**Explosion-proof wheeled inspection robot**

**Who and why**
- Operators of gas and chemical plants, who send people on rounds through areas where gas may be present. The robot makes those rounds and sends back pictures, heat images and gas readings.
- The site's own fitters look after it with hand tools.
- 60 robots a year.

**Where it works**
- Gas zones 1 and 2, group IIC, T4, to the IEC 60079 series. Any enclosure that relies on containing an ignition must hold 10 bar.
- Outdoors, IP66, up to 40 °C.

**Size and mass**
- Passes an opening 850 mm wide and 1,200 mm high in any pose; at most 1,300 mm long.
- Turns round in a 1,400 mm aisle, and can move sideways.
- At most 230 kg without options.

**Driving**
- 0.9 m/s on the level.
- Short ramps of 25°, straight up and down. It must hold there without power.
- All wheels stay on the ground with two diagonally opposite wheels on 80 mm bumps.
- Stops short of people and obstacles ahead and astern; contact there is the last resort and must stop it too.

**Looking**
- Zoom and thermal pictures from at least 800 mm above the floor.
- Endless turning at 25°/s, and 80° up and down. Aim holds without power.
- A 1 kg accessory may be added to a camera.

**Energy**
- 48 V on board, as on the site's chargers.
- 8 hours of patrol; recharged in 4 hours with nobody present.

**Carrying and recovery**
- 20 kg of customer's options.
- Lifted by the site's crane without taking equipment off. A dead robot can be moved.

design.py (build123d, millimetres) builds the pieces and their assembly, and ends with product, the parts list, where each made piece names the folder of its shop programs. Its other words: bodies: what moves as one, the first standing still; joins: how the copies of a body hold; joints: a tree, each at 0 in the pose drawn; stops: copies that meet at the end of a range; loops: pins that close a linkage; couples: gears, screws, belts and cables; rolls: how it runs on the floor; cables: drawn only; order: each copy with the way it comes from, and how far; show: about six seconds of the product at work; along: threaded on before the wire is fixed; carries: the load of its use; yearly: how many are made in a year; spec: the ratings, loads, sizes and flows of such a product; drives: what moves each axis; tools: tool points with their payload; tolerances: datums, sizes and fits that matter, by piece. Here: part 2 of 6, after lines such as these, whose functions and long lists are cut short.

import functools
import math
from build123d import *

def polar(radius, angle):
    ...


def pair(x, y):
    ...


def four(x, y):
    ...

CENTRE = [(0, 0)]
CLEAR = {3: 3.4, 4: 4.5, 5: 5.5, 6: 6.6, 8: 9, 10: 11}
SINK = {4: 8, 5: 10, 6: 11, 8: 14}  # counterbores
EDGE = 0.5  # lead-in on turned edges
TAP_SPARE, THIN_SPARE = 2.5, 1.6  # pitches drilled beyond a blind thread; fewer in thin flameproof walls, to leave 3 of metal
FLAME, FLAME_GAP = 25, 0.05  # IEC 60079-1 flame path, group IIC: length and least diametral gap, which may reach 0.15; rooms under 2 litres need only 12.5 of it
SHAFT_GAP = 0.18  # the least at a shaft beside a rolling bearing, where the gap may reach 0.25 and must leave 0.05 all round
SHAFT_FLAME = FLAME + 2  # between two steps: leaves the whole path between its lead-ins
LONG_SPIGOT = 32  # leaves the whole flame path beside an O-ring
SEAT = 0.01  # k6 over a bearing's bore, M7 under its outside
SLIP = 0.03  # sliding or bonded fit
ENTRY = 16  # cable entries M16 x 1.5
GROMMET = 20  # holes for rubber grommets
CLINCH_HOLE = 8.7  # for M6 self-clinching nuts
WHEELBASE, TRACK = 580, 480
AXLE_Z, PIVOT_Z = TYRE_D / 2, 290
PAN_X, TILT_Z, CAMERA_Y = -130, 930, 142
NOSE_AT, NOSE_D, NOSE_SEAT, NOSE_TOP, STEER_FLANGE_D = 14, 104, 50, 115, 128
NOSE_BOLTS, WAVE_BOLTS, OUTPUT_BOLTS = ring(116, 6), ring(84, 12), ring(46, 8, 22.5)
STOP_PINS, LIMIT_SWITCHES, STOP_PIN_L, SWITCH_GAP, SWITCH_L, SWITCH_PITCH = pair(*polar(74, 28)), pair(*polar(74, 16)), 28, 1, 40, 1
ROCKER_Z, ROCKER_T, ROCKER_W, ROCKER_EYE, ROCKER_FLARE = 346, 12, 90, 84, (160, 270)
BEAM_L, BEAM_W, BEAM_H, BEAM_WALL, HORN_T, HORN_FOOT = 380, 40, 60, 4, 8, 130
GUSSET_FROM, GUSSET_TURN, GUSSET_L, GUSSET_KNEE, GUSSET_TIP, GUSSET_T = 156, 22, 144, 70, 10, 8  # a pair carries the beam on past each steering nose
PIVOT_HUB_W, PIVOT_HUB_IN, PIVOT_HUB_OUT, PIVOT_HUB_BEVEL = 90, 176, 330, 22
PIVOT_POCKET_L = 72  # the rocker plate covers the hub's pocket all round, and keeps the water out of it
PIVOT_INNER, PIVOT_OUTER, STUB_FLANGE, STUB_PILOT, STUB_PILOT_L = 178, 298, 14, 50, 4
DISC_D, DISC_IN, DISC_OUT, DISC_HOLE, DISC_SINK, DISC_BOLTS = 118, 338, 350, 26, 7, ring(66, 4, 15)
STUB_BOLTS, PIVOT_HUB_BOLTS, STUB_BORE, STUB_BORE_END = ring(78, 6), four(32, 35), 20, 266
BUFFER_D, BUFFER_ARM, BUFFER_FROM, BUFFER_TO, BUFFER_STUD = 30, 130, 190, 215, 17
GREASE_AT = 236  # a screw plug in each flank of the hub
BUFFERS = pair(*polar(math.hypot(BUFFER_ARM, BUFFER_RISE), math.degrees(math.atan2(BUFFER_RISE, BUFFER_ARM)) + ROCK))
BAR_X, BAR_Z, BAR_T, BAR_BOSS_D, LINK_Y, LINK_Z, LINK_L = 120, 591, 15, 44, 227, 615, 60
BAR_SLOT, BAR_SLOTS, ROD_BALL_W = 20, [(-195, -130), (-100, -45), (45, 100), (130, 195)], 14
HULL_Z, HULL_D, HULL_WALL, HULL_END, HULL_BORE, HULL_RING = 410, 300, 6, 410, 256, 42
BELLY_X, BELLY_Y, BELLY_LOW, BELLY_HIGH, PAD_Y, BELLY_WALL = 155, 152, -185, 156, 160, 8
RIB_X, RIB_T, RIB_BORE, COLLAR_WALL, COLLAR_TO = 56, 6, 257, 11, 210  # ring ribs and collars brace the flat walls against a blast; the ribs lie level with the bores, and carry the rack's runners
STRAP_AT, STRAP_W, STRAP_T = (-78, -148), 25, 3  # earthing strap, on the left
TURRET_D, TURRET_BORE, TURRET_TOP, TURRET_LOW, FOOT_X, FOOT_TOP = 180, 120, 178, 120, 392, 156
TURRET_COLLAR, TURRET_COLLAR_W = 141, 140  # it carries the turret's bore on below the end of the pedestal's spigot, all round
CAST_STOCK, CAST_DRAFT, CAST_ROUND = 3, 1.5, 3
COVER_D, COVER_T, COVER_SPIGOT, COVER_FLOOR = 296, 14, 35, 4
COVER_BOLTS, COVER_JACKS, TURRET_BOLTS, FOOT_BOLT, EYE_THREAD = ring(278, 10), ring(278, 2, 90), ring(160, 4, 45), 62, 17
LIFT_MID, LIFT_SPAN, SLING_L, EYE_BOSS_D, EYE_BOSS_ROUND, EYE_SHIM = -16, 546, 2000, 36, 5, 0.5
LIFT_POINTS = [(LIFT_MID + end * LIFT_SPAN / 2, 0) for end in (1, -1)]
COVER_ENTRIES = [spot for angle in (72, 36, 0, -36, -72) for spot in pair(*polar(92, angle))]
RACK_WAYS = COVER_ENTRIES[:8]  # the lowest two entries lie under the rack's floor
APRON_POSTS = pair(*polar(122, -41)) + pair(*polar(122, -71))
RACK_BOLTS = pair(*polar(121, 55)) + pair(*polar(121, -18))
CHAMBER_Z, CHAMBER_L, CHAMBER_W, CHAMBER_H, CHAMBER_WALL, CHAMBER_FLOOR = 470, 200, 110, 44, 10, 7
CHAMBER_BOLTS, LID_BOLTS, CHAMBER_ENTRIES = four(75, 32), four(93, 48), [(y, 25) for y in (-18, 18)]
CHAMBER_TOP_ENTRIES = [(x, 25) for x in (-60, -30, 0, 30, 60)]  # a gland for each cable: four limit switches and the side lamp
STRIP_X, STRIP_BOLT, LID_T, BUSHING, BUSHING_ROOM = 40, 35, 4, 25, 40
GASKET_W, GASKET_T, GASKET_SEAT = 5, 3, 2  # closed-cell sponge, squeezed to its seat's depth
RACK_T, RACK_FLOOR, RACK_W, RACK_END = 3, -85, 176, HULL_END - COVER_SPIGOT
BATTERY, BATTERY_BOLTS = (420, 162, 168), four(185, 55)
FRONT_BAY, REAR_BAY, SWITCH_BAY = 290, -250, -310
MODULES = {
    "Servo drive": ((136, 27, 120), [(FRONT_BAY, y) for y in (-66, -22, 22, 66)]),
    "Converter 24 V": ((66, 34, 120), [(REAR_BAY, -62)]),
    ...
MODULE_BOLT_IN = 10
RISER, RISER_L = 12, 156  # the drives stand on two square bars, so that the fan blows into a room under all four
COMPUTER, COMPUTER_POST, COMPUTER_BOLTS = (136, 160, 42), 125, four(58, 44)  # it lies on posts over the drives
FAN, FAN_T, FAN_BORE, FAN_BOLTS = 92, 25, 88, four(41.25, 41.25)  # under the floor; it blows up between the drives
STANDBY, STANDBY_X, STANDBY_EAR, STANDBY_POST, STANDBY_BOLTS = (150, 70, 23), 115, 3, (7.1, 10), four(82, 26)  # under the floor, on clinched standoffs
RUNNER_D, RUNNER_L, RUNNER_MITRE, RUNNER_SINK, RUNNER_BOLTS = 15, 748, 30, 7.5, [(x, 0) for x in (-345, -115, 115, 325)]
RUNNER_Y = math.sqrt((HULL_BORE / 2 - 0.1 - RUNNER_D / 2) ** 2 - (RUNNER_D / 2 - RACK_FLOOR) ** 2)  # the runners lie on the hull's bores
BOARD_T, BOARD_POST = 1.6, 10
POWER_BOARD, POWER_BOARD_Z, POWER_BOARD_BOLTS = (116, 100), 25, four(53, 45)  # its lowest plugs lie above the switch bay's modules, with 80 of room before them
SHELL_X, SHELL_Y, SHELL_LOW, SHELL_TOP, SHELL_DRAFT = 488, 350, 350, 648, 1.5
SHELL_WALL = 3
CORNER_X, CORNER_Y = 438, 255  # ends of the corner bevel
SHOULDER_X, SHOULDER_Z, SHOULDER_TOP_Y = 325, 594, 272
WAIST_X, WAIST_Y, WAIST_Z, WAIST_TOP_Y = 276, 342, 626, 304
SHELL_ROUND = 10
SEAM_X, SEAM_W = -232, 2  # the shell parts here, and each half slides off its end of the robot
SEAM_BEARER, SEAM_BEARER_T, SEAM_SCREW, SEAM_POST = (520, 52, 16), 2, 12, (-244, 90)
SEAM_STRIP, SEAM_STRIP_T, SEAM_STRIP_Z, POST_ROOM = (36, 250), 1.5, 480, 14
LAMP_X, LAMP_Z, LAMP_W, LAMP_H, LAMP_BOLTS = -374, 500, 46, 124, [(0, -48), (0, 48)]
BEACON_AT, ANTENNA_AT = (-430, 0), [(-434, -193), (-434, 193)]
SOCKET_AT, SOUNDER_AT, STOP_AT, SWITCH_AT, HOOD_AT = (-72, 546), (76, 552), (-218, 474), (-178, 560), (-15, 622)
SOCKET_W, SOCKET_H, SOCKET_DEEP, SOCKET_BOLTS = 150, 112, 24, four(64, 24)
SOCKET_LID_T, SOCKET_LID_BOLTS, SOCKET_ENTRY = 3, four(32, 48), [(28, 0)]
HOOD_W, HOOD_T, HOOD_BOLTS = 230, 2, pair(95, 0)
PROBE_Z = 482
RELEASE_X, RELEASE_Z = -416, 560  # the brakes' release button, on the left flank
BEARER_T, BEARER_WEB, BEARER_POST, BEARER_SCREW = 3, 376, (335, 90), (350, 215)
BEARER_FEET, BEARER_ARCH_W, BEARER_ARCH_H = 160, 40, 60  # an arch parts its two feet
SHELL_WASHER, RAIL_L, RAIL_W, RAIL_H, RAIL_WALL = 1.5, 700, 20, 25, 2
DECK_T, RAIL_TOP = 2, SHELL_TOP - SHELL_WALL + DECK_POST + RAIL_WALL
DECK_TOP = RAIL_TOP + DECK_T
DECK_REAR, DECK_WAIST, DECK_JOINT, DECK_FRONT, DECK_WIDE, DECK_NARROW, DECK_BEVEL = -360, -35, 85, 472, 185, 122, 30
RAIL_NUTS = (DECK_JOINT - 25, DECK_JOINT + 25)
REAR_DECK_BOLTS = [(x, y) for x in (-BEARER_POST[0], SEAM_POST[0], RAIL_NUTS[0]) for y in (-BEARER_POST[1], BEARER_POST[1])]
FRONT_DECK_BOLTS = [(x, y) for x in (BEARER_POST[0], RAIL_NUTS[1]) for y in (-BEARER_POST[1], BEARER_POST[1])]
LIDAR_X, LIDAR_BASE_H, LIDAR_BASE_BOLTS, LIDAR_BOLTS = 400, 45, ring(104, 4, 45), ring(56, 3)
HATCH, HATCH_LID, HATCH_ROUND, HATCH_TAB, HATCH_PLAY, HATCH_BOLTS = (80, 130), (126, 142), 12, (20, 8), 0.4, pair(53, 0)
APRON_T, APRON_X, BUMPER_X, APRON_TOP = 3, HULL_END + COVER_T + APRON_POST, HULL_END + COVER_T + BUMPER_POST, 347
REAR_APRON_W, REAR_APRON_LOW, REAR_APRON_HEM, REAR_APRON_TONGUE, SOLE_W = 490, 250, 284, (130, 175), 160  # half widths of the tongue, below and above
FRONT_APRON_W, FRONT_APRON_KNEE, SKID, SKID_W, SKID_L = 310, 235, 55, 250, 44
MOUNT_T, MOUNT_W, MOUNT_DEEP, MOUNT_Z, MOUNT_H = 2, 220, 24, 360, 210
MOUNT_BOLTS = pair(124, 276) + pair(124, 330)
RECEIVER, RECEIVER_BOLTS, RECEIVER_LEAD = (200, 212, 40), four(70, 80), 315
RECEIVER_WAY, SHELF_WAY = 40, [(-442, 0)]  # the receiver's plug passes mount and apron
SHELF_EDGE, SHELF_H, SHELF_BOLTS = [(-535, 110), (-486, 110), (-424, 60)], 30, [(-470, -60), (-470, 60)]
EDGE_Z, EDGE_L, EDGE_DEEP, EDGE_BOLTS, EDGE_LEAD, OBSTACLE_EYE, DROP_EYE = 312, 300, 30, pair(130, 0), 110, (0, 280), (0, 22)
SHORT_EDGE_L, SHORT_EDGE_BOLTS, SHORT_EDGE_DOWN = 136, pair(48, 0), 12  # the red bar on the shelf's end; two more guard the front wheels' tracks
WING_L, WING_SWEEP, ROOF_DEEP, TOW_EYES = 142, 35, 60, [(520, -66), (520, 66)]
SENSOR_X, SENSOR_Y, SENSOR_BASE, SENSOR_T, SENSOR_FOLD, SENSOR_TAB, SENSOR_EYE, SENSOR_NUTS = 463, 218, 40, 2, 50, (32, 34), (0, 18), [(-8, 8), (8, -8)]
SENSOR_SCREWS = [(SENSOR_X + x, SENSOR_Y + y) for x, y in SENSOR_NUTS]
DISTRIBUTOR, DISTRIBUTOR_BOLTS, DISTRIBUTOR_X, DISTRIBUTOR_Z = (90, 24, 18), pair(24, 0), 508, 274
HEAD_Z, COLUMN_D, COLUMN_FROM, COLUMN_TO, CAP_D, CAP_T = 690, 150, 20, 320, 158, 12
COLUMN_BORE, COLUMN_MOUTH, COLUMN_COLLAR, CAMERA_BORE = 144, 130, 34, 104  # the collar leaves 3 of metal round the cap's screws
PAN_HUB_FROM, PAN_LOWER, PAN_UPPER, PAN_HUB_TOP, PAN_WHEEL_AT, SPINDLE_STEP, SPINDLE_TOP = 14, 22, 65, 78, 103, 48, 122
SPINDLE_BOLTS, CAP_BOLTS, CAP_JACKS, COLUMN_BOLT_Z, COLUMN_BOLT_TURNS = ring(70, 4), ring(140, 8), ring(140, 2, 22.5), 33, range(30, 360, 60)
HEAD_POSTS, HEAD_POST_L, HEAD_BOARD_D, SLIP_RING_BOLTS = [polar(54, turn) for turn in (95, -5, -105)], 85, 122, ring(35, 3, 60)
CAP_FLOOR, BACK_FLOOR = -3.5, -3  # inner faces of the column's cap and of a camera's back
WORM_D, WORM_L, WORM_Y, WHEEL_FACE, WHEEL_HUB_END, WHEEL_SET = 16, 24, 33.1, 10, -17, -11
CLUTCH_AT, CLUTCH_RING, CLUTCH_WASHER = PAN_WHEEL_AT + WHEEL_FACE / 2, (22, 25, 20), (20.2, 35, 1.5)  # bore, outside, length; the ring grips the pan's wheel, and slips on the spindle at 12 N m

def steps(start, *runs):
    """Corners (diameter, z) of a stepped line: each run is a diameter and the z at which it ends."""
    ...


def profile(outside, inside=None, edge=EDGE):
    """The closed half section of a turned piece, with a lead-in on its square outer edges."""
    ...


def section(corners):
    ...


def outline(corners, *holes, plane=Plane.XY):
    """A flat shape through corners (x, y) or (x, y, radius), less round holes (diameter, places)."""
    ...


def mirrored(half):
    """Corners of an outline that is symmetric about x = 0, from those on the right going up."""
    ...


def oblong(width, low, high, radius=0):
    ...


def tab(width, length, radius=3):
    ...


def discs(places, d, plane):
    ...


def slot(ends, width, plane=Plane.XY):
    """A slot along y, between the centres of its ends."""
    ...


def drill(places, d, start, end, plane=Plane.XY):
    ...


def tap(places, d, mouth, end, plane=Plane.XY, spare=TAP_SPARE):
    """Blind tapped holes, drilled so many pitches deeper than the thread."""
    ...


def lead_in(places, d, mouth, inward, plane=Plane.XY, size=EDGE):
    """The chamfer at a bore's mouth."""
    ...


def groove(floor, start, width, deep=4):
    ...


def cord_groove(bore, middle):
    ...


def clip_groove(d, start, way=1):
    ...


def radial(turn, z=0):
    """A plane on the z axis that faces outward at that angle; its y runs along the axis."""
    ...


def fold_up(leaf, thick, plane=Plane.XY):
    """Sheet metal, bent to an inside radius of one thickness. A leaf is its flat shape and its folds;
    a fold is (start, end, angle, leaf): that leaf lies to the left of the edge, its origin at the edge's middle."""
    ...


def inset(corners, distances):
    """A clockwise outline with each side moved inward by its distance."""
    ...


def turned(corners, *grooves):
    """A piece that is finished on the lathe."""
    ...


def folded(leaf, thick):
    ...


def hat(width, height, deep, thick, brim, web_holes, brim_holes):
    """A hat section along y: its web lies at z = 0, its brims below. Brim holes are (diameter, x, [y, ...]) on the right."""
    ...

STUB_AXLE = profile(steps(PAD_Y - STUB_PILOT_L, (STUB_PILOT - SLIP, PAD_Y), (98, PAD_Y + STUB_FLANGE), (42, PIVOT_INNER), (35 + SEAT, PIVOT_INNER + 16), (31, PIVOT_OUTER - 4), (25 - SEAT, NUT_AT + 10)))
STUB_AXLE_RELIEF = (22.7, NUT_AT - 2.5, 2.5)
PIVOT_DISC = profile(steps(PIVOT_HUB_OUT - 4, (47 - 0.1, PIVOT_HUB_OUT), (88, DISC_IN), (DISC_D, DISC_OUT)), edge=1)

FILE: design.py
BUFFER_PIN = profile(steps(PAD_Y - BUFFER_STUD, (12, PAD_Y), (26, BUFFER_FROM), (16, BUFFER_TO)))
BUFFER_PIN_RELIEF = (9.4, PAD_Y - 3, 3)
LINK = profile(steps(-LINK_L / 2, (17, LINK_L / 2)), steps(-LINK_L / 2, (10, LINK_L / 2)))


def on_both_eyes(places):
    return [(x + side * WHEELBASE / 2, y) for side in (-1, 1) for x, y in places]


def rocker_outline():
    """It widens under the gussets, out to the eyes."""
    eye, (narrow, wide) = WHEELBASE / 2, ROCKER_FLARE
    edge = [(eye, ROCKER_EYE), (wide, ROCKER_EYE), (narrow, ROCKER_W / 2)]
    with BuildSketch() as flat:
        with BuildLine():
            for side in (-1, 1):
                Polyline(*[(x, side * y) for x, y in mirrored(edge)])
                ThreePointArc((side * eye, ROCKER_EYE), (side * (eye + ROCKER_EYE), 0), (side * eye, -ROCKER_EYE))
        make_face()
        fillet([v for v in flat.vertices() if abs(v.X) < wide + 1], 30)
    return flat.sketch


def make_rocker_plate():
    with BuildPart() as plate:
        extrude(rocker_outline(), amount=ROCKER_T)
        chamfer(plate.faces().filter_by(Plane.XY).edges(), EDGE)
        drill(on_both_eyes(CENTRE), NOSE_D, 0, ROCKER_T)
        lead_in(on_both_eyes(CENTRE), NOSE_D, ROCKER_T, 0)
        drill(on_both_eyes(NOSE_BOLTS), 6, 0, ROCKER_T)  # tapped M6
        drill(on_both_eyes(STOP_PINS), 10 - SLIP, 0, ROCKER_T)  # reamed
        drill(on_both_eyes(LIMIT_SWITCHES), 8, 0, ROCKER_T)  # tapped M8 x 1, for switches to IEC 60947-5-2
        drill(PIVOT_HUB_BOLTS, CLEAR[8], 0, ROCKER_T)
    return plate.part


def make_rocker_beam():
    with BuildPart() as beam:
        with BuildSketch(Plane.YZ):
            Rectangle(BEAM_W, BEAM_H)
            Rectangle(BEAM_W - 2 * BEAM_WALL, BEAM_H - 2 * BEAM_WALL, mode=Mode.SUBTRACT)
        extrude(amount=BEAM_L / 2, both=True)
    return beam.part


def make_rocker_gusset():
    """Its square end and the beam's wall form the groove for a weld through its whole thickness."""
    with BuildPart() as gusset:
        extrude(outline([(0, 0), (GUSSET_L, 0), (GUSSET_L, GUSSET_TIP), (GUSSET_KNEE, BEAM_H, 40), (0, BEAM_H)]), amount=GUSSET_T, dir=(0, 0, 1))
    return gusset.part


def make_rocker_horn():
    eye = LINK_Z - (ROCKER_Z + ROCKER_T + BEAM_H)
    with BuildPart() as horn:
        extrude(outline(mirrored([(HORN_FOOT / 2, 0), (14, eye + 15, 10)]), (10.2, [(0, eye)]), (64, [(0, 58)]), (40, [(0, 128)])), amount=HORN_T, dir=(0, 0, 1))
    return horn.part


PIVOT_HUB_SEATS = [(62 - SEAT, PIVOT_HUB_IN, PIVOT_INNER + 14), (47 - SEAT, PIVOT_HUB_OUT, PIVOT_OUTER)]
PIVOT_HUB_WAYS = [(56, PIVOT_HUB_IN, PIVOT_HUB_IN + 78), (42, PIVOT_HUB_OUT, PIVOT_HUB_IN + 78)]
PIVOT_HUB_OUTLINE = mirrored([(PIVOT_HUB_W / 2 - PIVOT_HUB_BEVEL, -PIVOT_HUB_W / 2), (PIVOT_HUB_W / 2, PIVOT_HUB_BEVEL - PIVOT_HUB_W / 2), (PIVOT_HUB_W / 2, ROCKER_Z - PIVOT_Z)])
PIVOT_HUB_POCKET = oblong(40, (TRACK - PIVOT_POCKET_L) / 2, (TRACK + PIVOT_POCKET_L) / 2, 10)


def make_pivot_hub():
    top = ROCKER_Z - PIVOT_Z
    with BuildPart() as hub:
        extrude(outline(PIVOT_HUB_OUTLINE, plane=Plane.XY.offset(PIVOT_HUB_IN)), amount=PIVOT_HUB_OUT - PIVOT_HUB_IN, dir=(0, 0, 1))
        for d, mouth, end in PIVOT_HUB_SEATS + PIVOT_HUB_WAYS:
            drill(CENTRE, d, mouth, end)
        for d, mouth, end in PIVOT_HUB_SEATS:
            lead_in(CENTRE, d, mouth, end)
        tap(DISC_BOLTS, 6, PIVOT_HUB_OUT, PIVOT_HUB_OUT - 14)
        tap([(x, y + TRACK / 2) for x, y in PIVOT_HUB_BOLTS], 8, top, top - 20, radial(90))
        drill(CENTRE, 6, -PIVOT_HUB_W / 2, PIVOT_HUB_W / 2, radial(0, GREASE_AT))  # tapped M6
        extrude(outline(PIVOT_HUB_POCKET, plane=radial(90).offset(top)), amount=-20, dir=(0, 1, 0), mode=Mode.SUBTRACT)
    return hub.part


def make_stub_axle():
    with BuildPart() as axle:
        revolve(section(STUB_AXLE), Axis.Z)  # its end is threaded M25 x 1.5 for a KM5 locknut
        groove(*STUB_AXLE_RELIEF)
        drill(CENTRE, STUB_BORE, PAD_Y - STUB_PILOT_L, STUB_BORE_END)
        drill(STUB_BOLTS, CLEAR[8], PAD_Y, PAD_Y + STUB_FLANGE)
        drill(STUB_BOLTS, SINK[8], PAD_Y + STUB_FLANGE, PAD_Y + STUB_FLANGE - 7)
    return axle.part


def make_pivot_disc():
    with BuildPart() as disc:
        revolve(section(PIVOT_DISC), Axis.Z)
        drill(DISC_BOLTS, CLEAR[6], PIVOT_HUB_OUT, DISC_OUT)
        drill(DISC_BOLTS, DISC_HOLE, DISC_OUT, DISC_OUT - DISC_SINK)
    return disc.part


def make_buffer_pin():
    with BuildPart() as pin:
        revolve(section(BUFFER_PIN), Axis.Z)  # its end is threaded M12
        groove(*BUFFER_PIN_RELIEF)
        drill(CENTRE, 6.6, -14, 14, radial(0, (PAD_Y + BUFFER_FROM) / 2))  # for a tommy bar
    return pin.part


def make_buffer():
    with BuildPart() as buffer:
        extrude(discs(CENTRE, BUFFER_D, Plane.XY), amount=BUFFER_TO - BUFFER_FROM)
        drill(CENTRE, 16, 0, BUFFER_TO - BUFFER_FROM)
    return buffer.part


def make_differential_bar():
    with BuildPart() as bar:
        extrude(outline(mirrored([(17, -LINK_Y - 17, 14), (30, 0, 200), (17, LINK_Y + 17, 14)])), amount=BAR_T, dir=(0, 0, 1))
        for ends in BAR_SLOTS:
            extrude(slot(ends, BAR_SLOT), amount=BAR_T, mode=Mode.SUBTRACT)
        drill(CENTRE, 22, 0, BAR_T)  # reamed for the bush
        drill([(0, -LINK_Y), (0, LINK_Y)], 10, 0, BAR_T)  # tapped M10
    return bar.part


def make_link():
    return turned(LINK)  # tapped M10 through


# ---------------------------------------------------------------- hull, covers and rack

END_COVER = profile(steps(-COVER_SPIGOT, (HULL_BORE - FLAME_GAP, 0), (COVER_D, COVER_T)), [*steps(-COVER_SPIGOT, (228, COVER_FLOOR)), (0, COVER_FLOOR), (0, COVER_T)], 1)
END_COVER_GROOVE = cord_groove(HULL_BORE, -4)
PEDESTAL_H = HEAD_Z - HULL_Z - TURRET_TOP
PEDESTAL = profile(steps(-COVER_SPIGOT, (TURRET_BORE - FLAME_GAP, 0), (TURRET_D, 14), (116, PEDESTAL_H)), steps(-COVER_SPIGOT, (104, PEDESTAL_H - LONG_SPIGOT), (40, PEDESTAL_H)), 1)
PEDESTAL_GROOVE = cord_groove(TURRET_BORE, -4)
HULL_SIDES = [radial(-90), radial(90)]
HULL_ENDS = [radial(0), radial(180)]
PIVOT_ON_HULL, CHAMBER_ON_HULL = PIVOT_Z - HULL_Z, CHAMBER_Z - HULL_Z
STRAP_BOLT = [(-STRAP_AT[0], STRAP_AT[1])]


def raised(places, dz):
    return [(x, y + dz) for x, y in places]


def drafted(corners, reach, draft=CAST_DRAFT, rounded=0):
    """A block along y, drafted both ways from the parting at y = 0."""
    with BuildPart() as block:
        extrude(outline(corners, plane=Plane.XZ), amount=reach, both=True, taper=draft)
        if rounded:
            ends = block.edges().group_by(Axis.Y)
            fillet(ends[0] + ends[-1], rounded)
    return block.part


@functools.cache
def hull_outside():
    """The hull's outside as it is cast, with stock on the faces that are machined."""
    lean = math.tan(math.radians(CAST_DRAFT))
    with BuildPart() as hull:
        Cylinder(HULL_D / 2, 2 * HULL_END + 20, rotation=(0, 90, 0))
        extrude(discs(LIFT_POINTS, EYE_BOSS_D, Plane.XY), amount=TURRET_TOP + 10)
        fillet(hull.edges(Select.NEW), EYE_BOSS_ROUND)
        extrude(discs([(PAN_X, 0)], TURRET_D + 4, Plane.XY), amount=TURRET_TOP + 10)
        extrude(discs([(BAR_X, 0)], BAR_BOSS_D, Plane.XY), amount=TURRET_TOP + 10)
        foot = drafted(oblong(40, 110, FOOT_TOP + CAST_STOCK + 80 * lean, 6), 80)
        with Locations((-FOOT_X - 2, 0), (FOOT_X + 2, 0)):
            add(foot)
        add(drafted(oblong(2 * BELLY_X, BELLY_LOW - 3, BELLY_HIGH + 3, 30), BELLY_Y))
        for side in HULL_SIDES:
            face, high = side.offset(BELLY_Y - 1), PAD_Y + CAST_STOCK - BELLY_Y + 1
            extrude(discs([(0, PIVOT_ON_HULL)], 108, face), amount=high, taper=15)
            extrude(discs(raised(BUFFERS, PIVOT_ON_HULL), 32, face), amount=high, taper=15)
            extrude(outline(oblong(CHAMBER_L + 2, CHAMBER_ON_HULL - CHAMBER_W / 2 - 1, CHAMBER_ON_HULL + CHAMBER_W / 2 + 1, 14), plane=face), amount=high, dir=side.z_dir, taper=15)
        extrude(discs(STRAP_BOLT, 28, HULL_SIDES[1].offset(BELLY_Y - 1)), amount=high, taper=15)
        flanks = [face for face in hull.faces().filter_by(Plane.XZ) if face.inner_wires()]
        fillet([edge for face in flanks for wire in face.inner_wires() for edge in wire.edges()], CAST_ROUND)
        add(drafted(oblong(2 * (HULL_END + CAST_STOCK + 2.8), -300, TURRET_TOP + CAST_STOCK + 1.8), 200, 1.1), mode=Mode.INTERSECT)
    return hull.part


@functools.cache
def hull_room():
    """The core: the room inside, with its three prints."""
    inside, collar, straight = HULL_D / 2 - HULL_WALL, HULL_D / 2 - COLLAR_WALL, HULL_END - HULL_RING
    mouth, bay = HULL_BORE / 2 - CAST_STOCK, BELLY_X - 30
    with BuildPart() as belly:
        add(drafted(oblong(2 * (BELLY_X - BELLY_WALL), BELLY_LOW - 3 + BELLY_WALL, BELLY_HIGH + 3 - BELLY_WALL, 30 - BELLY_WALL), BELLY_Y - BELLY_WALL))
        with Locations(*pair(RIB_X, 0)):
            Box(RIB_T, 2 * HULL_D, 2 * HULL_D, mode=Mode.SUBTRACT)
        fillet([e for e in belly.edges() if abs(e.center().Y) > BELLY_Y - BELLY_WALL - 0.1 or abs(abs(e.center().X) - RIB_X) < RIB_T], CAST_ROUND)
        with BuildSketch(Plane.YZ.offset(-RIB_X)), Locations((0, TURRET_COLLAR)):
            Trapezoid(TURRET_COLLAR_W + 20, 20, 60, rotation=180, align=(Align.CENTER, Align.MAX))
        extrude(amount=RIB_X - BELLY_X, mode=Mode.SUBTRACT)
        fillet(belly.edges().sort_by_distance((-RIB_X - RIB_T / 2, 0, TURRET_COLLAR))[0], CAST_ROUND)
    with BuildPart() as room:
        half = [(RIB_BORE / 2, bay), (collar, bay), (collar, BELLY_X + 5), (inside, COLLAR_TO), (inside, straight - 30), (mouth, straight), (mouth, HULL_END + 60), (0, HULL_END + 63)]
        revolve(Plane.YZ * section([(r, -z) for r, z in half[::-1]] + half), Axis.X)
        add(belly.part)
        revolve(Pos(PAN_X, 0) * section([(0, 0), (TURRET_BORE / 2 - CAST_STOCK, 0), (TURRET_BORE / 2 - CAST_STOCK, TURRET_TOP + 50), (0, TURRET_TOP + 52)]), Axis((PAN_X, 0, 0), (0, 0, 1)))
        for side in HULL_SIDES:  # bosses behind the blind holes
            face = side.offset(BELLY_Y - BELLY_WALL + 1)
            extrude(discs([(0, PIVOT_ON_HULL)], 98, face), amount=-10, taper=15, mode=Mode.SUBTRACT)
            extrude(discs(raised(BUFFERS, PIVOT_ON_HULL), 30, face), amount=-16, taper=15, mode=Mode.SUBTRACT)
            extrude(discs(raised(CHAMBER_BOLTS, CHAMBER_ON_HULL), 22, face), amount=-5, taper=15, mode=Mode.SUBTRACT)
        extrude(discs(STRAP_BOLT, 22, face), amount=-5, taper=15, mode=Mode.SUBTRACT)
        extrude(discs([(BAR_X, 0)], 28, Plane.XY.offset(BELLY_HIGH - 12)), amount=14, mode=Mode.SUBTRACT)
    return room.part


def make_hull():
    with BuildPart() as hull:
        add(hull_outside())
        add(hull_room(), mode=Mode.SUBTRACT)
        with Locations((0, 0, TURRET_TOP)):
            Box(2 * HULL_END, 2 * PAD_Y, 500, align=(Align.CENTER, Align.CENTER, Align.MAX), mode=Mode.INTERSECT)
        with Locations((-FOOT_X, 0, FOOT_TOP), (FOOT_X, 0, FOOT_TOP)):
            Box(60, 200, 20, align=(Align.CENTER, Align.CENTER, Align.MIN), mode=Mode.SUBTRACT)
        for end in HULL_ENDS:
            drill(CENTRE, HULL_BORE, HULL_END, HULL_END - HULL_RING - 8, end)
            lead_in(CENTRE, HULL_BORE, HULL_END, 0, end, 1)
            tap(COVER_BOLTS, 8, HULL_END, HULL_END - 18, end)
        for side in HULL_SIDES:
            drill([(0, PIVOT_ON_HULL)], STUB_PILOT, PAD_Y, PAD_Y - STUB_PILOT_L - 1, side)
            tap(raised(STUB_BOLTS, PIVOT_ON_HULL), 8, PAD_Y, PAD_Y - 15, side)
            tap(raised(BUFFERS, PIVOT_ON_HULL), 12, PAD_Y, PAD_Y - BUFFER_STUD - 2.7, side, THIN_SPARE)
            tap(raised(CHAMBER_BOLTS, CHAMBER_ON_HULL), 6, PAD_Y, PAD_Y - 10.5, side)
            drill([(0, CHAMBER_ON_HULL)], BUSHING, PAD_Y, BELLY_Y - BELLY_WALL, side)  # tapped M25 x 1.5
        tap(STRAP_BOLT, 6, PAD_Y, PAD_Y - 11, HULL_SIDES[1])
        drill([(PAN_X, 0)], TURRET_BORE, TURRET_TOP, TURRET_LOW)
        lead_in([(PAN_X, 0)], TURRET_BORE, TURRET_TOP, 0, size=1)
        tap([(x + PAN_X, y) for x, y in TURRET_BOLTS], 8, TURRET_TOP, TURRET_TOP - 18)
        tap([(BAR_X, 0)], 12, TURRET_TOP, TURRET_TOP - 19)
        tap(four(FOOT_X, FOOT_BOLT), 8, FOOT_TOP, FOOT_TOP - 15)
        tap(LIFT_POINTS, 10, TURRET_TOP, TURRET_TOP - EYE_THREAD - 2.5)  # for the lifting eyes
    return hull.part

def make_end_cover():
    with BuildPart() as cover:
        revolve(section(END_COVER), Axis.Z)
        groove(*END_COVER_GROOVE)
        drill(COVER_BOLTS, CLEAR[8], 0, COVER_T)
        drill(COVER_JACKS, 8, 0, COVER_T)  # tapped M8: two of its screws jack the cover off
        drill(COVER_ENTRIES, ENTRY, COVER_FLOOR, COVER_T)  # tapped M16 x 1.5
        tap(APRON_POSTS, 6, COVER_T, COVER_T - 13.5)
        tap(RACK_BOLTS, 6, -COVER_SPIGOT, 15 - COVER_SPIGOT)
    return cover.part


def make_pedestal():
    with BuildPart() as pedestal:
        revolve(section(PEDESTAL), Axis.Z)
        groove(*PEDESTAL_GROOVE)
        drill(TURRET_BOLTS, CLEAR[8], 0, 14)
        tap(SPINDLE_BOLTS, 6, PEDESTAL_H, PEDESTAL_H - 13)
    return pedestal.part


def chamber_outline(less=0):
    return oblong(CHAMBER_L - 2 * less, less - CHAMBER_W / 2, CHAMBER_W / 2 - less, CHAMBER_WALL + 12 - less if less else 8)


def gasket_outline():
    with BuildSketch() as flat:
        add(outline(chamber_outline(CHAMBER_WALL - GASKET_W)))
        add(outline(chamber_outline(CHAMBER_WALL)), mode=Mode.SUBTRACT)
    return flat.sketch


def make_terminal_chamber():
    with BuildPart() as chamber:
        extrude(outline(chamber_outline()), amount=CHAMBER_H, dir=(0, 0, 1))
        extrude(outline(chamber_outline(CHAMBER_WALL), plane=Plane.XY.offset(CHAMBER_FLOOR)), amount=CHAMBER_H, dir=(0, 0, 1), mode=Mode.SUBTRACT)
        for z in (0, CHAMBER_H - GASKET_SEAT):
            extrude(Plane.XY.offset(z) * gasket_outline(), amount=GASKET_SEAT, dir=(0, 0, 1), mode=Mode.SUBTRACT)
        drill(CENTRE, BUSHING_ROOM, 0, CHAMBER_FLOOR)  # round the bushing
        drill(CHAMBER_BOLTS, CLEAR[6], 0, CHAMBER_FLOOR)
        drill(four(STRIP_X, STRIP_BOLT), 3, 0, CHAMBER_FLOOR)  # tapped M3
        tap(LID_BOLTS, 5, CHAMBER_H, CHAMBER_H - 10)
        for end in HULL_ENDS:
            drill(CHAMBER_ENTRIES, ENTRY, CHAMBER_L / 2, CHAMBER_L / 2 - CHAMBER_WALL - 3, end)  # tapped M16 x 1.5
        drill(CHAMBER_TOP_ENTRIES, ENTRY, CHAMBER_W / 2, CHAMBER_W / 2 - CHAMBER_WALL - 3, radial(90))  # tapped M16 x 1.5
    return chamber.part


def make_chamber_lid():
    with BuildPart() as lid:
        extrude(outline(chamber_outline(), (CLEAR[5], LID_BOLTS)), amount=LID_T, dir=(0, 0, 1))
    return lid.part


def make_chamber_gasket():
    with BuildPart() as gasket:
        extrude(gasket_outline(), amount=GASKET_T, dir=(0, 0, 1))
    return gasket.part


def module_bolts(name):
    (length, _, _), places = MODULES[name]
    return [(x + dx, y) for x, y in places for dx, _ in pair(length / 2 - MODULE_BOLT_IN, 0)]


def module_foot(name):
    return RACK_T + (RISER if name == "Servo drive" else 0)


def in_front_bay(places):
    return [(x + FRONT_BAY, y) for x, y in places]


RISER_BOLTS = module_bolts("Servo drive") + in_front_bay(COMPUTER_BOLTS)
MODULE_BOLTS = [spot for name in MODULES for spot in module_bolts(name) if spot not in RISER_BOLTS]
STANDBY_POSTS = [(x + STANDBY_X, y) for x, y in STANDBY_BOLTS]
RUNNER_SCREWS = [(x, side * RUNNER_Y) for side in (-1, 1) for x, _ in RUNNER_BOLTS]


def rack_blank():
    bend = 2 * RACK_T
    rear, front, side, neck = bend - RACK_END, RACK_END - 1 - bend, RACK_W / 2 - bend, RACK_W / 2 - bend - 4
    axis = -RACK_FLOOR - bend

    def bulkhead(*holes):
        with BuildSketch() as flat:
            with Locations((0, axis)):
                Circle(HULL_BORE / 2 - 0.4)  # the runners keep it off the hull's bore
            Rectangle(HULL_D, HULL_D, align=(Align.CENTER, Align.MIN), mode=Mode.INTERSECT)
            for d, places in ((GROMMET, RACK_WAYS), *holes):
                with Locations(*raised(places, axis)):
                    Circle(d / 2, mode=Mode.SUBTRACT)
        return flat.sketch, []

    lip = (outline(tab(front - rear - 8, 24)), [])
    corners = [(rear, -neck), (rear + 4, -side), (front - 4, -side), (front, -neck), (front, neck), (front - 4, side), (rear + 4, side), (rear, neck)]
    floor = outline(corners, (CLEAR[6], BATTERY_BOLTS), (CLEAR[4], MODULE_BOLTS + RISER_BOLTS), (FAN_BORE, in_front_bay(CENTRE)), (STANDBY_POST[0], STANDBY_POSTS))
    return floor, [
        ((rear + 4, side), (front - 4, side), 90, lip), ((front - 4, -side), (rear + 4, -side), 90, lip),
        ((rear, -neck), (rear, neck), 90, bulkhead((CLEAR[6], RACK_BOLTS), (4.2, raised(POWER_BOARD_BOLTS, POWER_BOARD_Z)))),
        ((front, neck), (front, -neck), 90, (outline(tab(2 * neck, 12)), []))]  # low, so that a hand reaches the plugs


def make_rack():
    with BuildPart() as rack:
        fold_up(rack_blank(), RACK_T)
        drill(in_front_bay(FAN_BOLTS) + RUNNER_SCREWS, 4, -0.1, RACK_T + 0.5)  # tapped M4
    return rack.part


def make_riser():
    """It lies along y."""
    with BuildPart() as riser:
        Box(RISER, RISER_L, RISER, align=(Align.CENTER, Align.CENTER, Align.MIN))
        drill(sorted({(0, y) for _, y in RISER_BOLTS}), CLEAR[4], 0, RISER)
    return riser.part


def make_runner():
    """It lies along x, its top on z = 0; both ends are cut to a ramp."""
    rise = RUNNER_D / 2 * math.tan(math.radians(RUNNER_MITRE))
    with BuildPart() as runner:
        with Locations((0, 0, -RUNNER_D / 2)):
            Cylinder(RUNNER_D / 2, RUNNER_L, rotation=(0, 90, 0))
        extrude(outline(mirrored([(RUNNER_L / 2 - 2 * rise, -RUNNER_D), (RUNNER_L / 2, 0), (RUNNER_L / 2, 1)]), plane=Plane.XZ), amount=RUNNER_D, both=True, mode=Mode.INTERSECT)
        drill(RUNNER_BOLTS, CLEAR[4], 0, -RUNNER_D)
        drill(RUNNER_BOLTS, SINK[4], -RUNNER_D, RUNNER_SINK - RUNNER_D)
    return runner.part


def make_power_board():
    with BuildPart() as board:
        extrude(outline(oblong(POWER_BOARD[0], -POWER_BOARD[1] / 2, POWER_BOARD[1] / 2), (3.2, POWER_BOARD_BOLTS)), amount=BOARD_T, dir=(0, 0, 1))
    return board.part


# ---------------------------------------------------------------- shell, deck and aprons


def on_shell(foot, turn, z):
    """The plane of the shell's wall at height z, above a point of its lower edge; it faces outward at that angle."""
    out, lean = Vector(*polar(1, turn)), math.radians(SHELL_DRAFT)
    origin = Vector(*foot, z) - out * (z - SHELL_LOW) * math.tan(lean)
    return Plane(origin, x_dir=polar(1, turn + 90), z_dir=out * math.cos(lean) + Vector(0, 0, math.sin(lean)))


def on_rear(place):
    return on_shell((-SHELL_X, place[0]), 180, place[1])


LAMP_FACES = [on_shell((LAMP_X, side * SHELL_Y), side * 90, LAMP_Z) for side in (-1, 1)]
RELEASE_FACE = on_shell((RELEASE_X, SHELL_Y), 90, RELEASE_Z)
SEAM_FACES = [on_shell((SEAM_X, side * WAIST_Y), side * 90, SEAM_STRIP_Z) for side in (-1, 1)]
PROBE_FACE = on_shell(((SHELL_X + CORNER_X) / 2, -(SHELL_Y + CORNER_Y) / 2), -math.degrees(math.atan2(SHELL_X - CORNER_X, SHELL_Y - CORNER_Y)), PROBE_Z)
FRONT_POSTS, SEAM_POSTS, REAR_POSTS = ([(x, -BEARER_POST[1]), (x, BEARER_POST[1])] for x in (BEARER_POST[0], SEAM_POST[0], -BEARER_POST[0]))
FRONT_SCREWS, REAR_SCREWS = ([(x, y) for x in (SEAM_X + end * SEAM_SCREW, end * BEARER_SCREW[0]) for y in (-BEARER_SCREW[1], BEARER_SCREW[1])] for end in (1, -1))
SHELL_ROOF = Plane.XY.offset(SHELL_TOP)
FRONT_SHELL_HOLES = [(SHELL_ROOF, CLEAR[6], FRONT_SCREWS), (PROBE_FACE, 16.5, CENTRE)]
REAR_SHELL_HOLES = [
    (SHELL_ROOF, CLEAR[6], REAR_SCREWS), (SHELL_ROOF, 20.5, [BEACON_AT]), (SHELL_ROOF, 16.5, ANTENNA_AT),
    *[(face, d, places) for face in LAMP_FACES for d, places in ((CLEAR[4], LAMP_BOLTS), (10, CENTRE))],
    *[(on_rear(SOCKET_AT), d, places) for d, places in ((CLEAR[5], SOCKET_BOLTS), (9, SOCKET_LID_BOLTS), (24, SOCKET_ENTRY))],
    (on_rear(HOOD_AT), CLEAR[4], HOOD_BOLTS), (on_rear(SOUNDER_AT), 20.5, CENTRE), (on_rear(STOP_AT), 22.3, CENTRE), (on_rear(SWITCH_AT), 22.3, CENTRE), (RELEASE_FACE, 22.3, CENTRE)]
# Slots that open at the seam, under the deck: one for pedestal, posts, lifting hook and lidar cable in the front half, two for the posts and one for the lifting hook in the rear one; (width, ends along x, y)
FRONT_SHELL_SLOTS = [(2 * BEARER_POST[1] + POST_ROOM, (SEAM_X, BEARER_POST[0]), 0)]
REAR_SHELL_SLOTS = [(POST_ROOM, (x, SEAM_X), y) for x, y in REAR_POSTS] + [(HATCH[1], (LIFT_POINTS[1][0], SEAM_X), 0)]


def roof_slot(width, ends, y):
    return slot(ends, width, Plane((0, y, SHELL_TOP), x_dir=(0, -1, 0), z_dir=(0, 0, 1)))


@functools.cache
def shell_body(less=0, below=0):
    """The shell as a solid, so much smaller all round, and carried on so far below its lower edge."""
    lean, low = math.tan(math.radians(SHELL_DRAFT)), SHELL_LOW - below

    def across(x, side, knee, top):
        half = [(side + below * lean, low), (side - (knee - SHELL_LOW) * lean, knee), (top, SHELL_TOP)]
        return outline(inset(mirrored(half)[::-1], [less] * 5 + [0]), plane=Plane.YZ.offset(x))

    shoulder, waist = (SHELL_Y, SHOULDER_Z, SHOULDER_TOP_Y), (WAIST_Y, WAIST_Z, WAIST_TOP_Y)
    stations = [(SHELL_X + 10, *shoulder), (SHOULDER_X - less / 4, *shoulder), (WAIST_X - less / 4, *waist)]
    slope = (SHELL_X - CORNER_X) / (SHELL_Y - CORNER_Y)
    plan = mirrored([(CORNER_X - 30 * slope, -SHELL_Y - 30), (SHELL_X, -CORNER_Y), (SHELL_X, CORNER_Y), (CORNER_X - 30 * slope, SHELL_Y + 30)])[::-1]
    with BuildPart() as body:
        loft([across(-x, *rest) for x, *rest in stations] + [across(*row) for row in stations[::-1]], ruled=True)
        foot = outline(inset(plan, [less - (below + 1) * lean] * 8)[::-1], plane=Plane.XY.offset(low - 1))
        extrude(foot, amount=SHELL_TOP - low + 10, dir=(0, 0, 1), taper=SHELL_DRAFT, mode=Mode.INTERSECT)
        fillet([e for e in body.edges() if e.center().Z > low + 1], SHELL_ROUND - less)
    return body.part


def shell_half(end, holes, slots):
    with BuildPart() as shell:
        add(shell_body())
        add(shell_body(SHELL_WALL, 10), mode=Mode.SUBTRACT)
        split(bisect_by=Plane.YZ.offset(SEAM_X + end * SEAM_W / 2), keep=Keep.TOP if end > 0 else Keep.BOTTOM)
        for face, d, places in holes:
            drill(places, d, 1, -10, face)
        for cut in slots:
            extrude(roof_slot(*cut), amount=10, dir=(0, 0, -1), mode=Mode.SUBTRACT)
    return shell.part


def make_shell():
    return shell_half(1, FRONT_SHELL_HOLES, FRONT_SHELL_SLOTS)


def make_rear_shell():
    return shell_half(-1, REAR_SHELL_HOLES, REAR_SHELL_SLOTS)


def make_seam_strip():
    with BuildPart() as strip:
        extrude(outline(oblong(SEAM_STRIP[0], -SEAM_STRIP[1] / 2, SEAM_STRIP[1] / 2, 5)), amount=SEAM_STRIP_T, dir=(0, 0, 1))
    return strip.part


SEAM_NUTS = FRONT_SCREWS[:2] + REAR_SCREWS[:2] + SEAM_POSTS


def seam_bearer_blank():
    """A channel under the seam; it hangs from the deck's rails and carries both halves."""
    (length, wide, deep), bend = SEAM_BEARER, 2 * SEAM_BEARER_T
    half, lip = wide / 2 - bend, (outline(tab(length, deep - bend)), [])
    top = outline(oblong(2 * half, -length / 2, length / 2), (CLINCH_HOLE, [(x - SEAM_X, y) for x, y in SEAM_NUTS]))
    return top, [((side * half, side * length / 2), (side * half, -side * length / 2), -90, lip) for side in (-1, 1)]


def make_seam_bearer():
    return folded(seam_bearer_blank(), SEAM_BEARER_T)


BEARER_TOP = SHELL_TOP - SHELL_WALL


def bearer_blank():
    """Its origin lies under its top, where the bend begins; y points away from the robot's middle."""
    bend, web = 2 * BEARER_T, BEARER_TOP - HULL_Z - FOOT_TOP - 4 * BEARER_T
    half, outer, inner = BEARER_SCREW[1] + 18, BEARER_FEET / 2, BEARER_ARCH_W / 2
    toe, feet = FOOT_X - BEARER_WEB - BEARER_T, []
    for side in (-1, 1):
        foot = outline(tab(outer - inner, toe + 14, 6), (CLEAR[8], [(side * (FOOT_BOLT - (outer + inner) / 2), toe)]))
        feet.append((*sorted([(side * inner, web), (side * outer, web)]), 90, (foot, [])))
    legs = outline(mirrored([(half, 0), (half, 16), (outer, web - 10), (outer, web), (inner, web), (inner, web + bend - BEARER_ARCH_H, inner - 2)]))
    top = outline(mirrored([(half, -50, 10), (half, 0)]), (CLINCH_HOLE, [spot for x, y in (BEARER_POST, BEARER_SCREW) for spot in pair(y, x + bend - BEARER_WEB)]))
    return top, [(*pair(half, 0), -90, (legs, feet))]


def make_bearer():
    return folded(bearer_blank(), BEARER_T)


def tray(corners, high, thick, open_side, *holes, last_wall=()):
    """A clockwise outline with a wall folded down on all sides but one; the last wall may have holes too."""
    flat = inset(corners, [0 if k == open_side else 2 * thick for k in range(len(corners))])
    folds = []
    for a, b in ((Vector(a), Vector(b)) for k, (a, b) in enumerate(zip(flat, flat[1:] + flat[:1])) if k != open_side):
        relief = (b - a).normalized() * thick / 2
        wall = outline(oblong((b - a).length, 0, high - 2 * thick), *(last_wall if b == Vector(flat[0]) else ()))
        folds.append((a + relief, b - relief, -90, (wall, [])))
    return outline(flat[::-1], *holes), folds


def both_sides(half):
    """A clockwise outline, symmetric about y = 0, from the corners on the left going forward."""
    return half + [(x, -y) for x, y in half[::-1]]


def with_hatch(deck, place):
    """The opening has a notch at each side for a tab of its lid."""
    flat, folds = deck
    with BuildSketch() as opened:
        add(flat)
        with Locations(place):
            RectangleRounded(*HATCH, HATCH_ROUND, mode=Mode.SUBTRACT)
            RectangleRounded(HATCH_TAB[0] + 2 * HATCH_PLAY, HATCH_LID[1] + 4 * DECK_T + 2 * HATCH_PLAY, HATCH_PLAY, mode=Mode.SUBTRACT)
            with Locations(*HATCH_BOLTS):
                Circle(CLINCH_HOLE / 2, mode=Mode.SUBTRACT)
    return opened.sketch, folds


def rear_deck_blank():
    half = [(DECK_REAR, DECK_WIDE - DECK_BEVEL), (DECK_REAR + DECK_BEVEL, DECK_WIDE), (DECK_WAIST, DECK_WIDE), (DECK_JOINT - 2, DECK_NARROW)]
    deck = tray(both_sides(half), DECK_TOP - SHELL_TOP - 0.5, DECK_T, 3, (CLEAR[6], REAR_DECK_BOLTS), (COLUMN_D + 6, [(PAN_X, 0)]))
    return with_hatch(deck, LIFT_POINTS[1])


def front_deck_blank():
    half = [(DECK_JOINT + 0.5, DECK_NARROW), (DECK_FRONT - DECK_BEVEL, DECK_NARROW), (DECK_FRONT, DECK_NARROW - DECK_BEVEL)]
    deck = tray(both_sides(half), DECK_TOP - SHELL_TOP - 0.5, DECK_T, 5, (CLEAR[6], FRONT_DECK_BOLTS), (CLEAR[5], [(x + LIDAR_X, y) for x, y in LIDAR_BASE_BOLTS]), (GROMMET, [(LIDAR_X, 0)]))
    return with_hatch(deck, LIFT_POINTS[0])


def hatch_lid_blank():
    half, side, leaf = HATCH_LID[1] / 2, HATCH_TAB[0] / 2, (outline(tab(*HATCH_TAB)), [])
    flat = outline(oblong(HATCH_LID[0], -half, half, HATCH_ROUND), (CLEAR[6], HATCH_BOLTS))
    return flat, [((-end * side, end * half), (end * side, end * half), -90, leaf) for end in (1, -1)]


def make_deck_rail():
    with BuildPart() as rail:
        with BuildSketch(Plane.YZ):
            Rectangle(RAIL_W, RAIL_H, align=(Align.CENTER, Align.MIN))
            with Locations((0, RAIL_WALL)):
                Rectangle(RAIL_W - 2 * RAIL_WALL, RAIL_H, align=(Align.CENTER, Align.MIN), mode=Mode.SUBTRACT)
        extrude(amount=RAIL_L / 2, both=True)
        drill(pair(BEARER_POST[0], 0) + [(SEAM_POST[0], 0)], CLEAR[6], 0, RAIL_WALL)
        drill([(x, 0) for x in RAIL_NUTS], CLINCH_HOLE, 0, RAIL_WALL)
    return rail.part


def make_rear_deck():
    return folded(rear_deck_blank(), DECK_T)


def make_front_deck():
    return folded(front_deck_blank(), DECK_T)


def make_hatch_lid():
    return folded(hatch_lid_blank(), DECK_T)


def rear_apron_blank():
    """y is the height above the ground; z points outward. Two ears at its top carry the sensor brackets."""
    bend, (narrow, wide) = 2 * APRON_T, REAR_APRON_TONGUE
    half, low, top, sole_half, ear_half = REAR_APRON_W / 2 - bend, REAR_APRON_LOW + bend, APRON_TOP - bend, SOLE_W / 2, SENSOR_BASE / 2 - 2
    wing = (outline(tab(top - REAR_APRON_HEM, 14)), [])
    sole = (outline(tab(SOLE_W, 30), (CLINCH_HOLE, pair(SHELF_BOLTS[1][1], SHELF_BOLTS[1][0] + APRON_X - APRON_T))), [])
    relief, notch = [(sole_half, low), (sole_half + APRON_T, low), (sole_half + APRON_T, REAR_APRON_LOW)], SENSOR_Y - ear_half - APRON_T
    corners = mirrored([*relief, (narrow, REAR_APRON_LOW), (wide, REAR_APRON_HEM), (half, REAR_APRON_HEM), (half, top), (notch, top), (notch, APRON_TOP)])
    face = outline(corners, (CLEAR[6], raised(APRON_POSTS, HULL_Z)), (CLINCH_HOLE, MOUNT_BOLTS), (RECEIVER_WAY, [(0, RECEIVER_LEAD)]), (CLEAR[4], raised(DISTRIBUTOR_BOLTS, DISTRIBUTOR_Z)))
    folds = [((sole_half, low), (-sole_half, low), -90, sole), ((half, top), (half, REAR_APRON_HEM), -90, wing), ((-half, REAR_APRON_HEM), (-half, top), -90, wing)]
    for side in (-1, 1):
        ear = outline(tab(2 * ear_half, APRON_X - APRON_T - SENSOR_X + ear_half), (CLEAR[6], [(side * (y - SENSOR_Y), APRON_X - APRON_T - x) for x, y in SENSOR_SCREWS]))
        folds.append(((side * SENSOR_Y - ear_half, top), (side * SENSOR_Y + ear_half, top), -90, (ear, [])))
    return face, folds


def make_rear_apron():
    return folded(rear_apron_blank(), APRON_T)


SHORT_EDGE_HOLES = [(CLEAR[6], raised(SHORT_EDGE_BOLTS, SHORT_EDGE_DOWN)), (8, raised(CENTRE, SHORT_EDGE_DOWN))]


def on_wing(along, side=1):
    """A point of the roof's swept edge; y runs aft from the roof's bend."""
    x, y = polar(along, WING_SWEEP)
    return (side * (FRONT_APRON_W / 2 + x), y)


def front_apron_blank():
    """It stands ahead of the hub units' sweep, and holds the safety edge ahead of the gas probe. Its roof carries the tow eyes, and a swept wing before each wheel."""
    half, narrow, top, brow = FRONT_APRON_W / 2, SKID_W / 2, APRON_TOP - 2 * APRON_T, BUMPER_X - APRON_T
    skid = (outline(tab(SKID_W, SKID_L, 12), (18.5, [DROP_EYE])), [])
    wing, tip = (outline(tab(WING_L, 2 * SHORT_EDGE_DOWN), *SHORT_EDGE_HOLES), []), APRON_T + WING_L
    ear_in, ear_end = SENSOR_Y - SENSOR_BASE / 2, brow - SENSOR_X + SENSOR_BASE / 2
    roof = outline(
        mirrored([(half, 0), on_wing(tip), (on_wing(tip)[0] - 12, ear_end, 6), (ear_in, ear_end, 6), (ear_in, ROOF_DEEP, 6)]),
        (CLEAR[6], [spot for x, y in SENSOR_SCREWS for spot in pair(y, brow - x)]), (CLEAR[10], [(y, brow - x) for x, y in TOW_EYES]), (CLEAR[4], raised(DISTRIBUTOR_BOLTS, brow - DISTRIBUTOR_X)))
    wings = [(on_wing(tip), on_wing(APRON_T), -90, wing), (on_wing(APRON_T, -1), on_wing(tip, -1), -90, wing)]
    corners = mirrored([(narrow, FRONT_APRON_KNEE), (narrow, EDGE_Z - 42), (half, EDGE_Z - 14), (half, top)])
    face = outline(corners, (CLEAR[6], raised(APRON_POSTS, HULL_Z) + raised(EDGE_BOLTS, EDGE_Z)), (8, pair(EDGE_LEAD, EDGE_Z) + [(EDGE_LEAD / 2, EDGE_Z)]), (18.5, [OBSTACLE_EYE]))
    return face, [((narrow, FRONT_APRON_KNEE), (-narrow, FRONT_APRON_KNEE), SKID - 90, skid), ((-half, top), (half, top), -90, (roof, wings))]


def make_front_apron():
    return folded(front_apron_blank(), APRON_T)


def sensor_bracket_blank():
    """It is symmetric about its diagonal, and so fits all four corners."""
    half, side = SENSOR_BASE / 2, SENSOR_TAB[0] / 2
    leaf = (outline(tab(*SENSOR_TAB, 8), (18.5, [SENSOR_EYE])), [])
    base = outline([(-side, -half), (half, -half), (half, half, 8), (-half, half), (-half, -side)], (CLINCH_HOLE, SENSOR_NUTS))
    return base, [((side, -half), (-side, -half), -SENSOR_FOLD, leaf), ((-half, -side), (-half, side), -SENSOR_FOLD, leaf)]


def make_sensor_bracket():
    return folded(sensor_bracket_blank(), SENSOR_T)


def receiver_mount_blank():
    return hat(MOUNT_W, MOUNT_H, MOUNT_DEEP, MOUNT_T, 24, [(CLEAR[6], RECEIVER_BOLTS), (RECEIVER_WAY, [(0, RECEIVER_LEAD - MOUNT_Z)])], (CLEAR[6], MOUNT_BOLTS[1][0], [z - MOUNT_Z for _, z in MOUNT_BOLTS[::2]]))


def make_receiver_mount():
    return folded(receiver_mount_blank(), MOUNT_T)


def shelf_blank():
    return tray(both_sides(SHELF_EDGE), SHELF_H, APRON_T, 2, (CLEAR[6], SHELF_BOLTS), (GROMMET, SHELF_WAY), last_wall=SHORT_EDGE_HOLES)


def make_shelf():
    return folded(shelf_blank(), APRON_T)


def rain_hood_blank():
    return outline(mirrored([(HOOD_W / 2, -10), (HOOD_W / 2, 8, 3)]), (CLEAR[4], HOOD_BOLTS)), [((HOOD_W / 2, -10), (-HOOD_W / 2, -10), 75, (outline(tab(HOOD_W, 19, 8)), []))]


def make_rain_hood():
    return folded(rain_hood_blank(), HOOD_T)


SOCKET_OUTLINE = mirrored([(SOCKET_W / 2 - 30, -SOCKET_H / 2, 10), (SOCKET_W / 2, 24 - SOCKET_H / 2, 10), (SOCKET_W / 2, SOCKET_H / 2, 16)])
SOCKET_FLOOR = SOCKET_DEEP - 8


def socket_pocket(more=0):
    return oblong(96 + 2 * more, -36 - more, 36 + more, 12 + more)


def make_socket_housing():
    """With its lid, gasket and gland it is an increased-safety box round the socket's terminals."""
    back = Plane.XY.offset(SOCKET_LID_T)
    with BuildPart() as housing:
        extrude(outline(SOCKET_OUTLINE, plane=back), amount=SOCKET_DEEP - SOCKET_LID_T, dir=(0, 0, 1))
        extrude(outline(socket_pocket(), plane=back), amount=SOCKET_FLOOR - SOCKET_LID_T, dir=(0, 0, 1), mode=Mode.SUBTRACT)
        extrude(outline(socket_pocket(GASKET_W), plane=back), amount=GASKET_SEAT, dir=(0, 0, 1), mode=Mode.SUBTRACT)
        drill(CENTRE, BUSHING, 0, SOCKET_DEEP)  # tapped M25 x 1.5
        tap(SOCKET_BOLTS, 5, SOCKET_LID_T, SOCKET_LID_T + 11.5)
        tap(SOCKET_LID_BOLTS, 4, SOCKET_LID_T, SOCKET_LID_T + 8.5)
    return housing.part


def make_socket_lid():
    with BuildPart() as lid:
        extrude(outline(SOCKET_OUTLINE, (CLEAR[5], SOCKET_BOLTS), (CLEAR[4], SOCKET_LID_BOLTS), (ENTRY + 0.3, SOCKET_ENTRY)), amount=SOCKET_LID_T, dir=(0, 0, 1))
    return lid.part


def make_socket_gasket():
    with BuildPart() as gasket:
        extrude(outline(socket_pocket(GASKET_W)) - outline(socket_pocket()), amount=GASKET_T, dir=(0, 0, 1))
    return gasket.part


LIDAR_BASE = profile([*steps(0, (124, 22)), (100, 34), (100, LIDAR_BASE_H)], steps(0, (86, LIDAR_BASE_H - 8), (24, LIDAR_BASE_H)))


def make_lidar_base():
    with BuildPart() as base:
        revolve(section(LIDAR_BASE), Axis.Z)
        tap(LIDAR_BASE_BOLTS, 5, 0, 12)
        drill(LIDAR_BOLTS, CLEAR[5], LIDAR_BASE_H - 8, LIDAR_BASE_H)
    return base.part

# ---------------------------------------------------------------- pan-tilt head

SPINDLE = profile(steps(-LONG_SPIGOT, (40 - FLAME_GAP, 0), (88, 12), (40, PAN_LOWER), (35 + SEAT, PAN_LOWER + 14), (35 - SHAFT_GAP, PAN_UPPER), (30 + SEAT, PAN_WHEEL_AT + WHEEL_HUB_END), (CLUTCH_RING[0] + SEAT, CLUTCH_AT - 0.5), (20 - SLIP, SPINDLE_TOP)), steps(-LONG_SPIGOT, (14, SPINDLE_STEP), (12, SPINDLE_TOP)))
SPINDLE_GROOVE, SPINDLE_SEAL_GROOVE = clip_groove(30, PAN_HUB_TOP), cord_groove(40, -4)
CLUTCH_GROOVE = clip_groove(20, CLUTCH_AT + CLUTCH_WASHER[2])
PAN_HUB = profile(
    steps(PAN_HUB_FROM, (COLUMN_D, COLUMN_FROM), (COLUMN_BORE - FLAME_GAP, COLUMN_FROM + 34), (HEAD_BOARD_D, PAN_HUB_TOP)),
    steps(PAN_HUB_FROM, (62 - SEAT, PAN_LOWER + 14), (54, PAN_LOWER + 15), (35, PAN_LOWER + 15 + SHAFT_FLAME), (47, PAN_UPPER), (55 - SEAT, PAN_HUB_TOP)))
PAN_HUB_GROOVE = cord_groove(COLUMN_BORE, COLUMN_FROM + 30)  # inboard of the column's screws
COLUMN = profile(steps(COLUMN_FROM, (COLUMN_D, COLUMN_TO)), steps(COLUMN_FROM, (COLUMN_BORE, COLUMN_TO - COLUMN_COLLAR), (COLUMN_MOUTH, COLUMN_TO)))
COLUMN_CAP = profile([*steps(-LONG_SPIGOT, (COLUMN_MOUTH - FLAME_GAP, 0), (CAP_D, CAP_T - 3)), (CAP_D - 6, CAP_T)], [*steps(-LONG_SPIGOT, (COLUMN_MOUTH - 9, CAP_FLOOR)), (0, CAP_FLOOR), (0, CAP_T)])
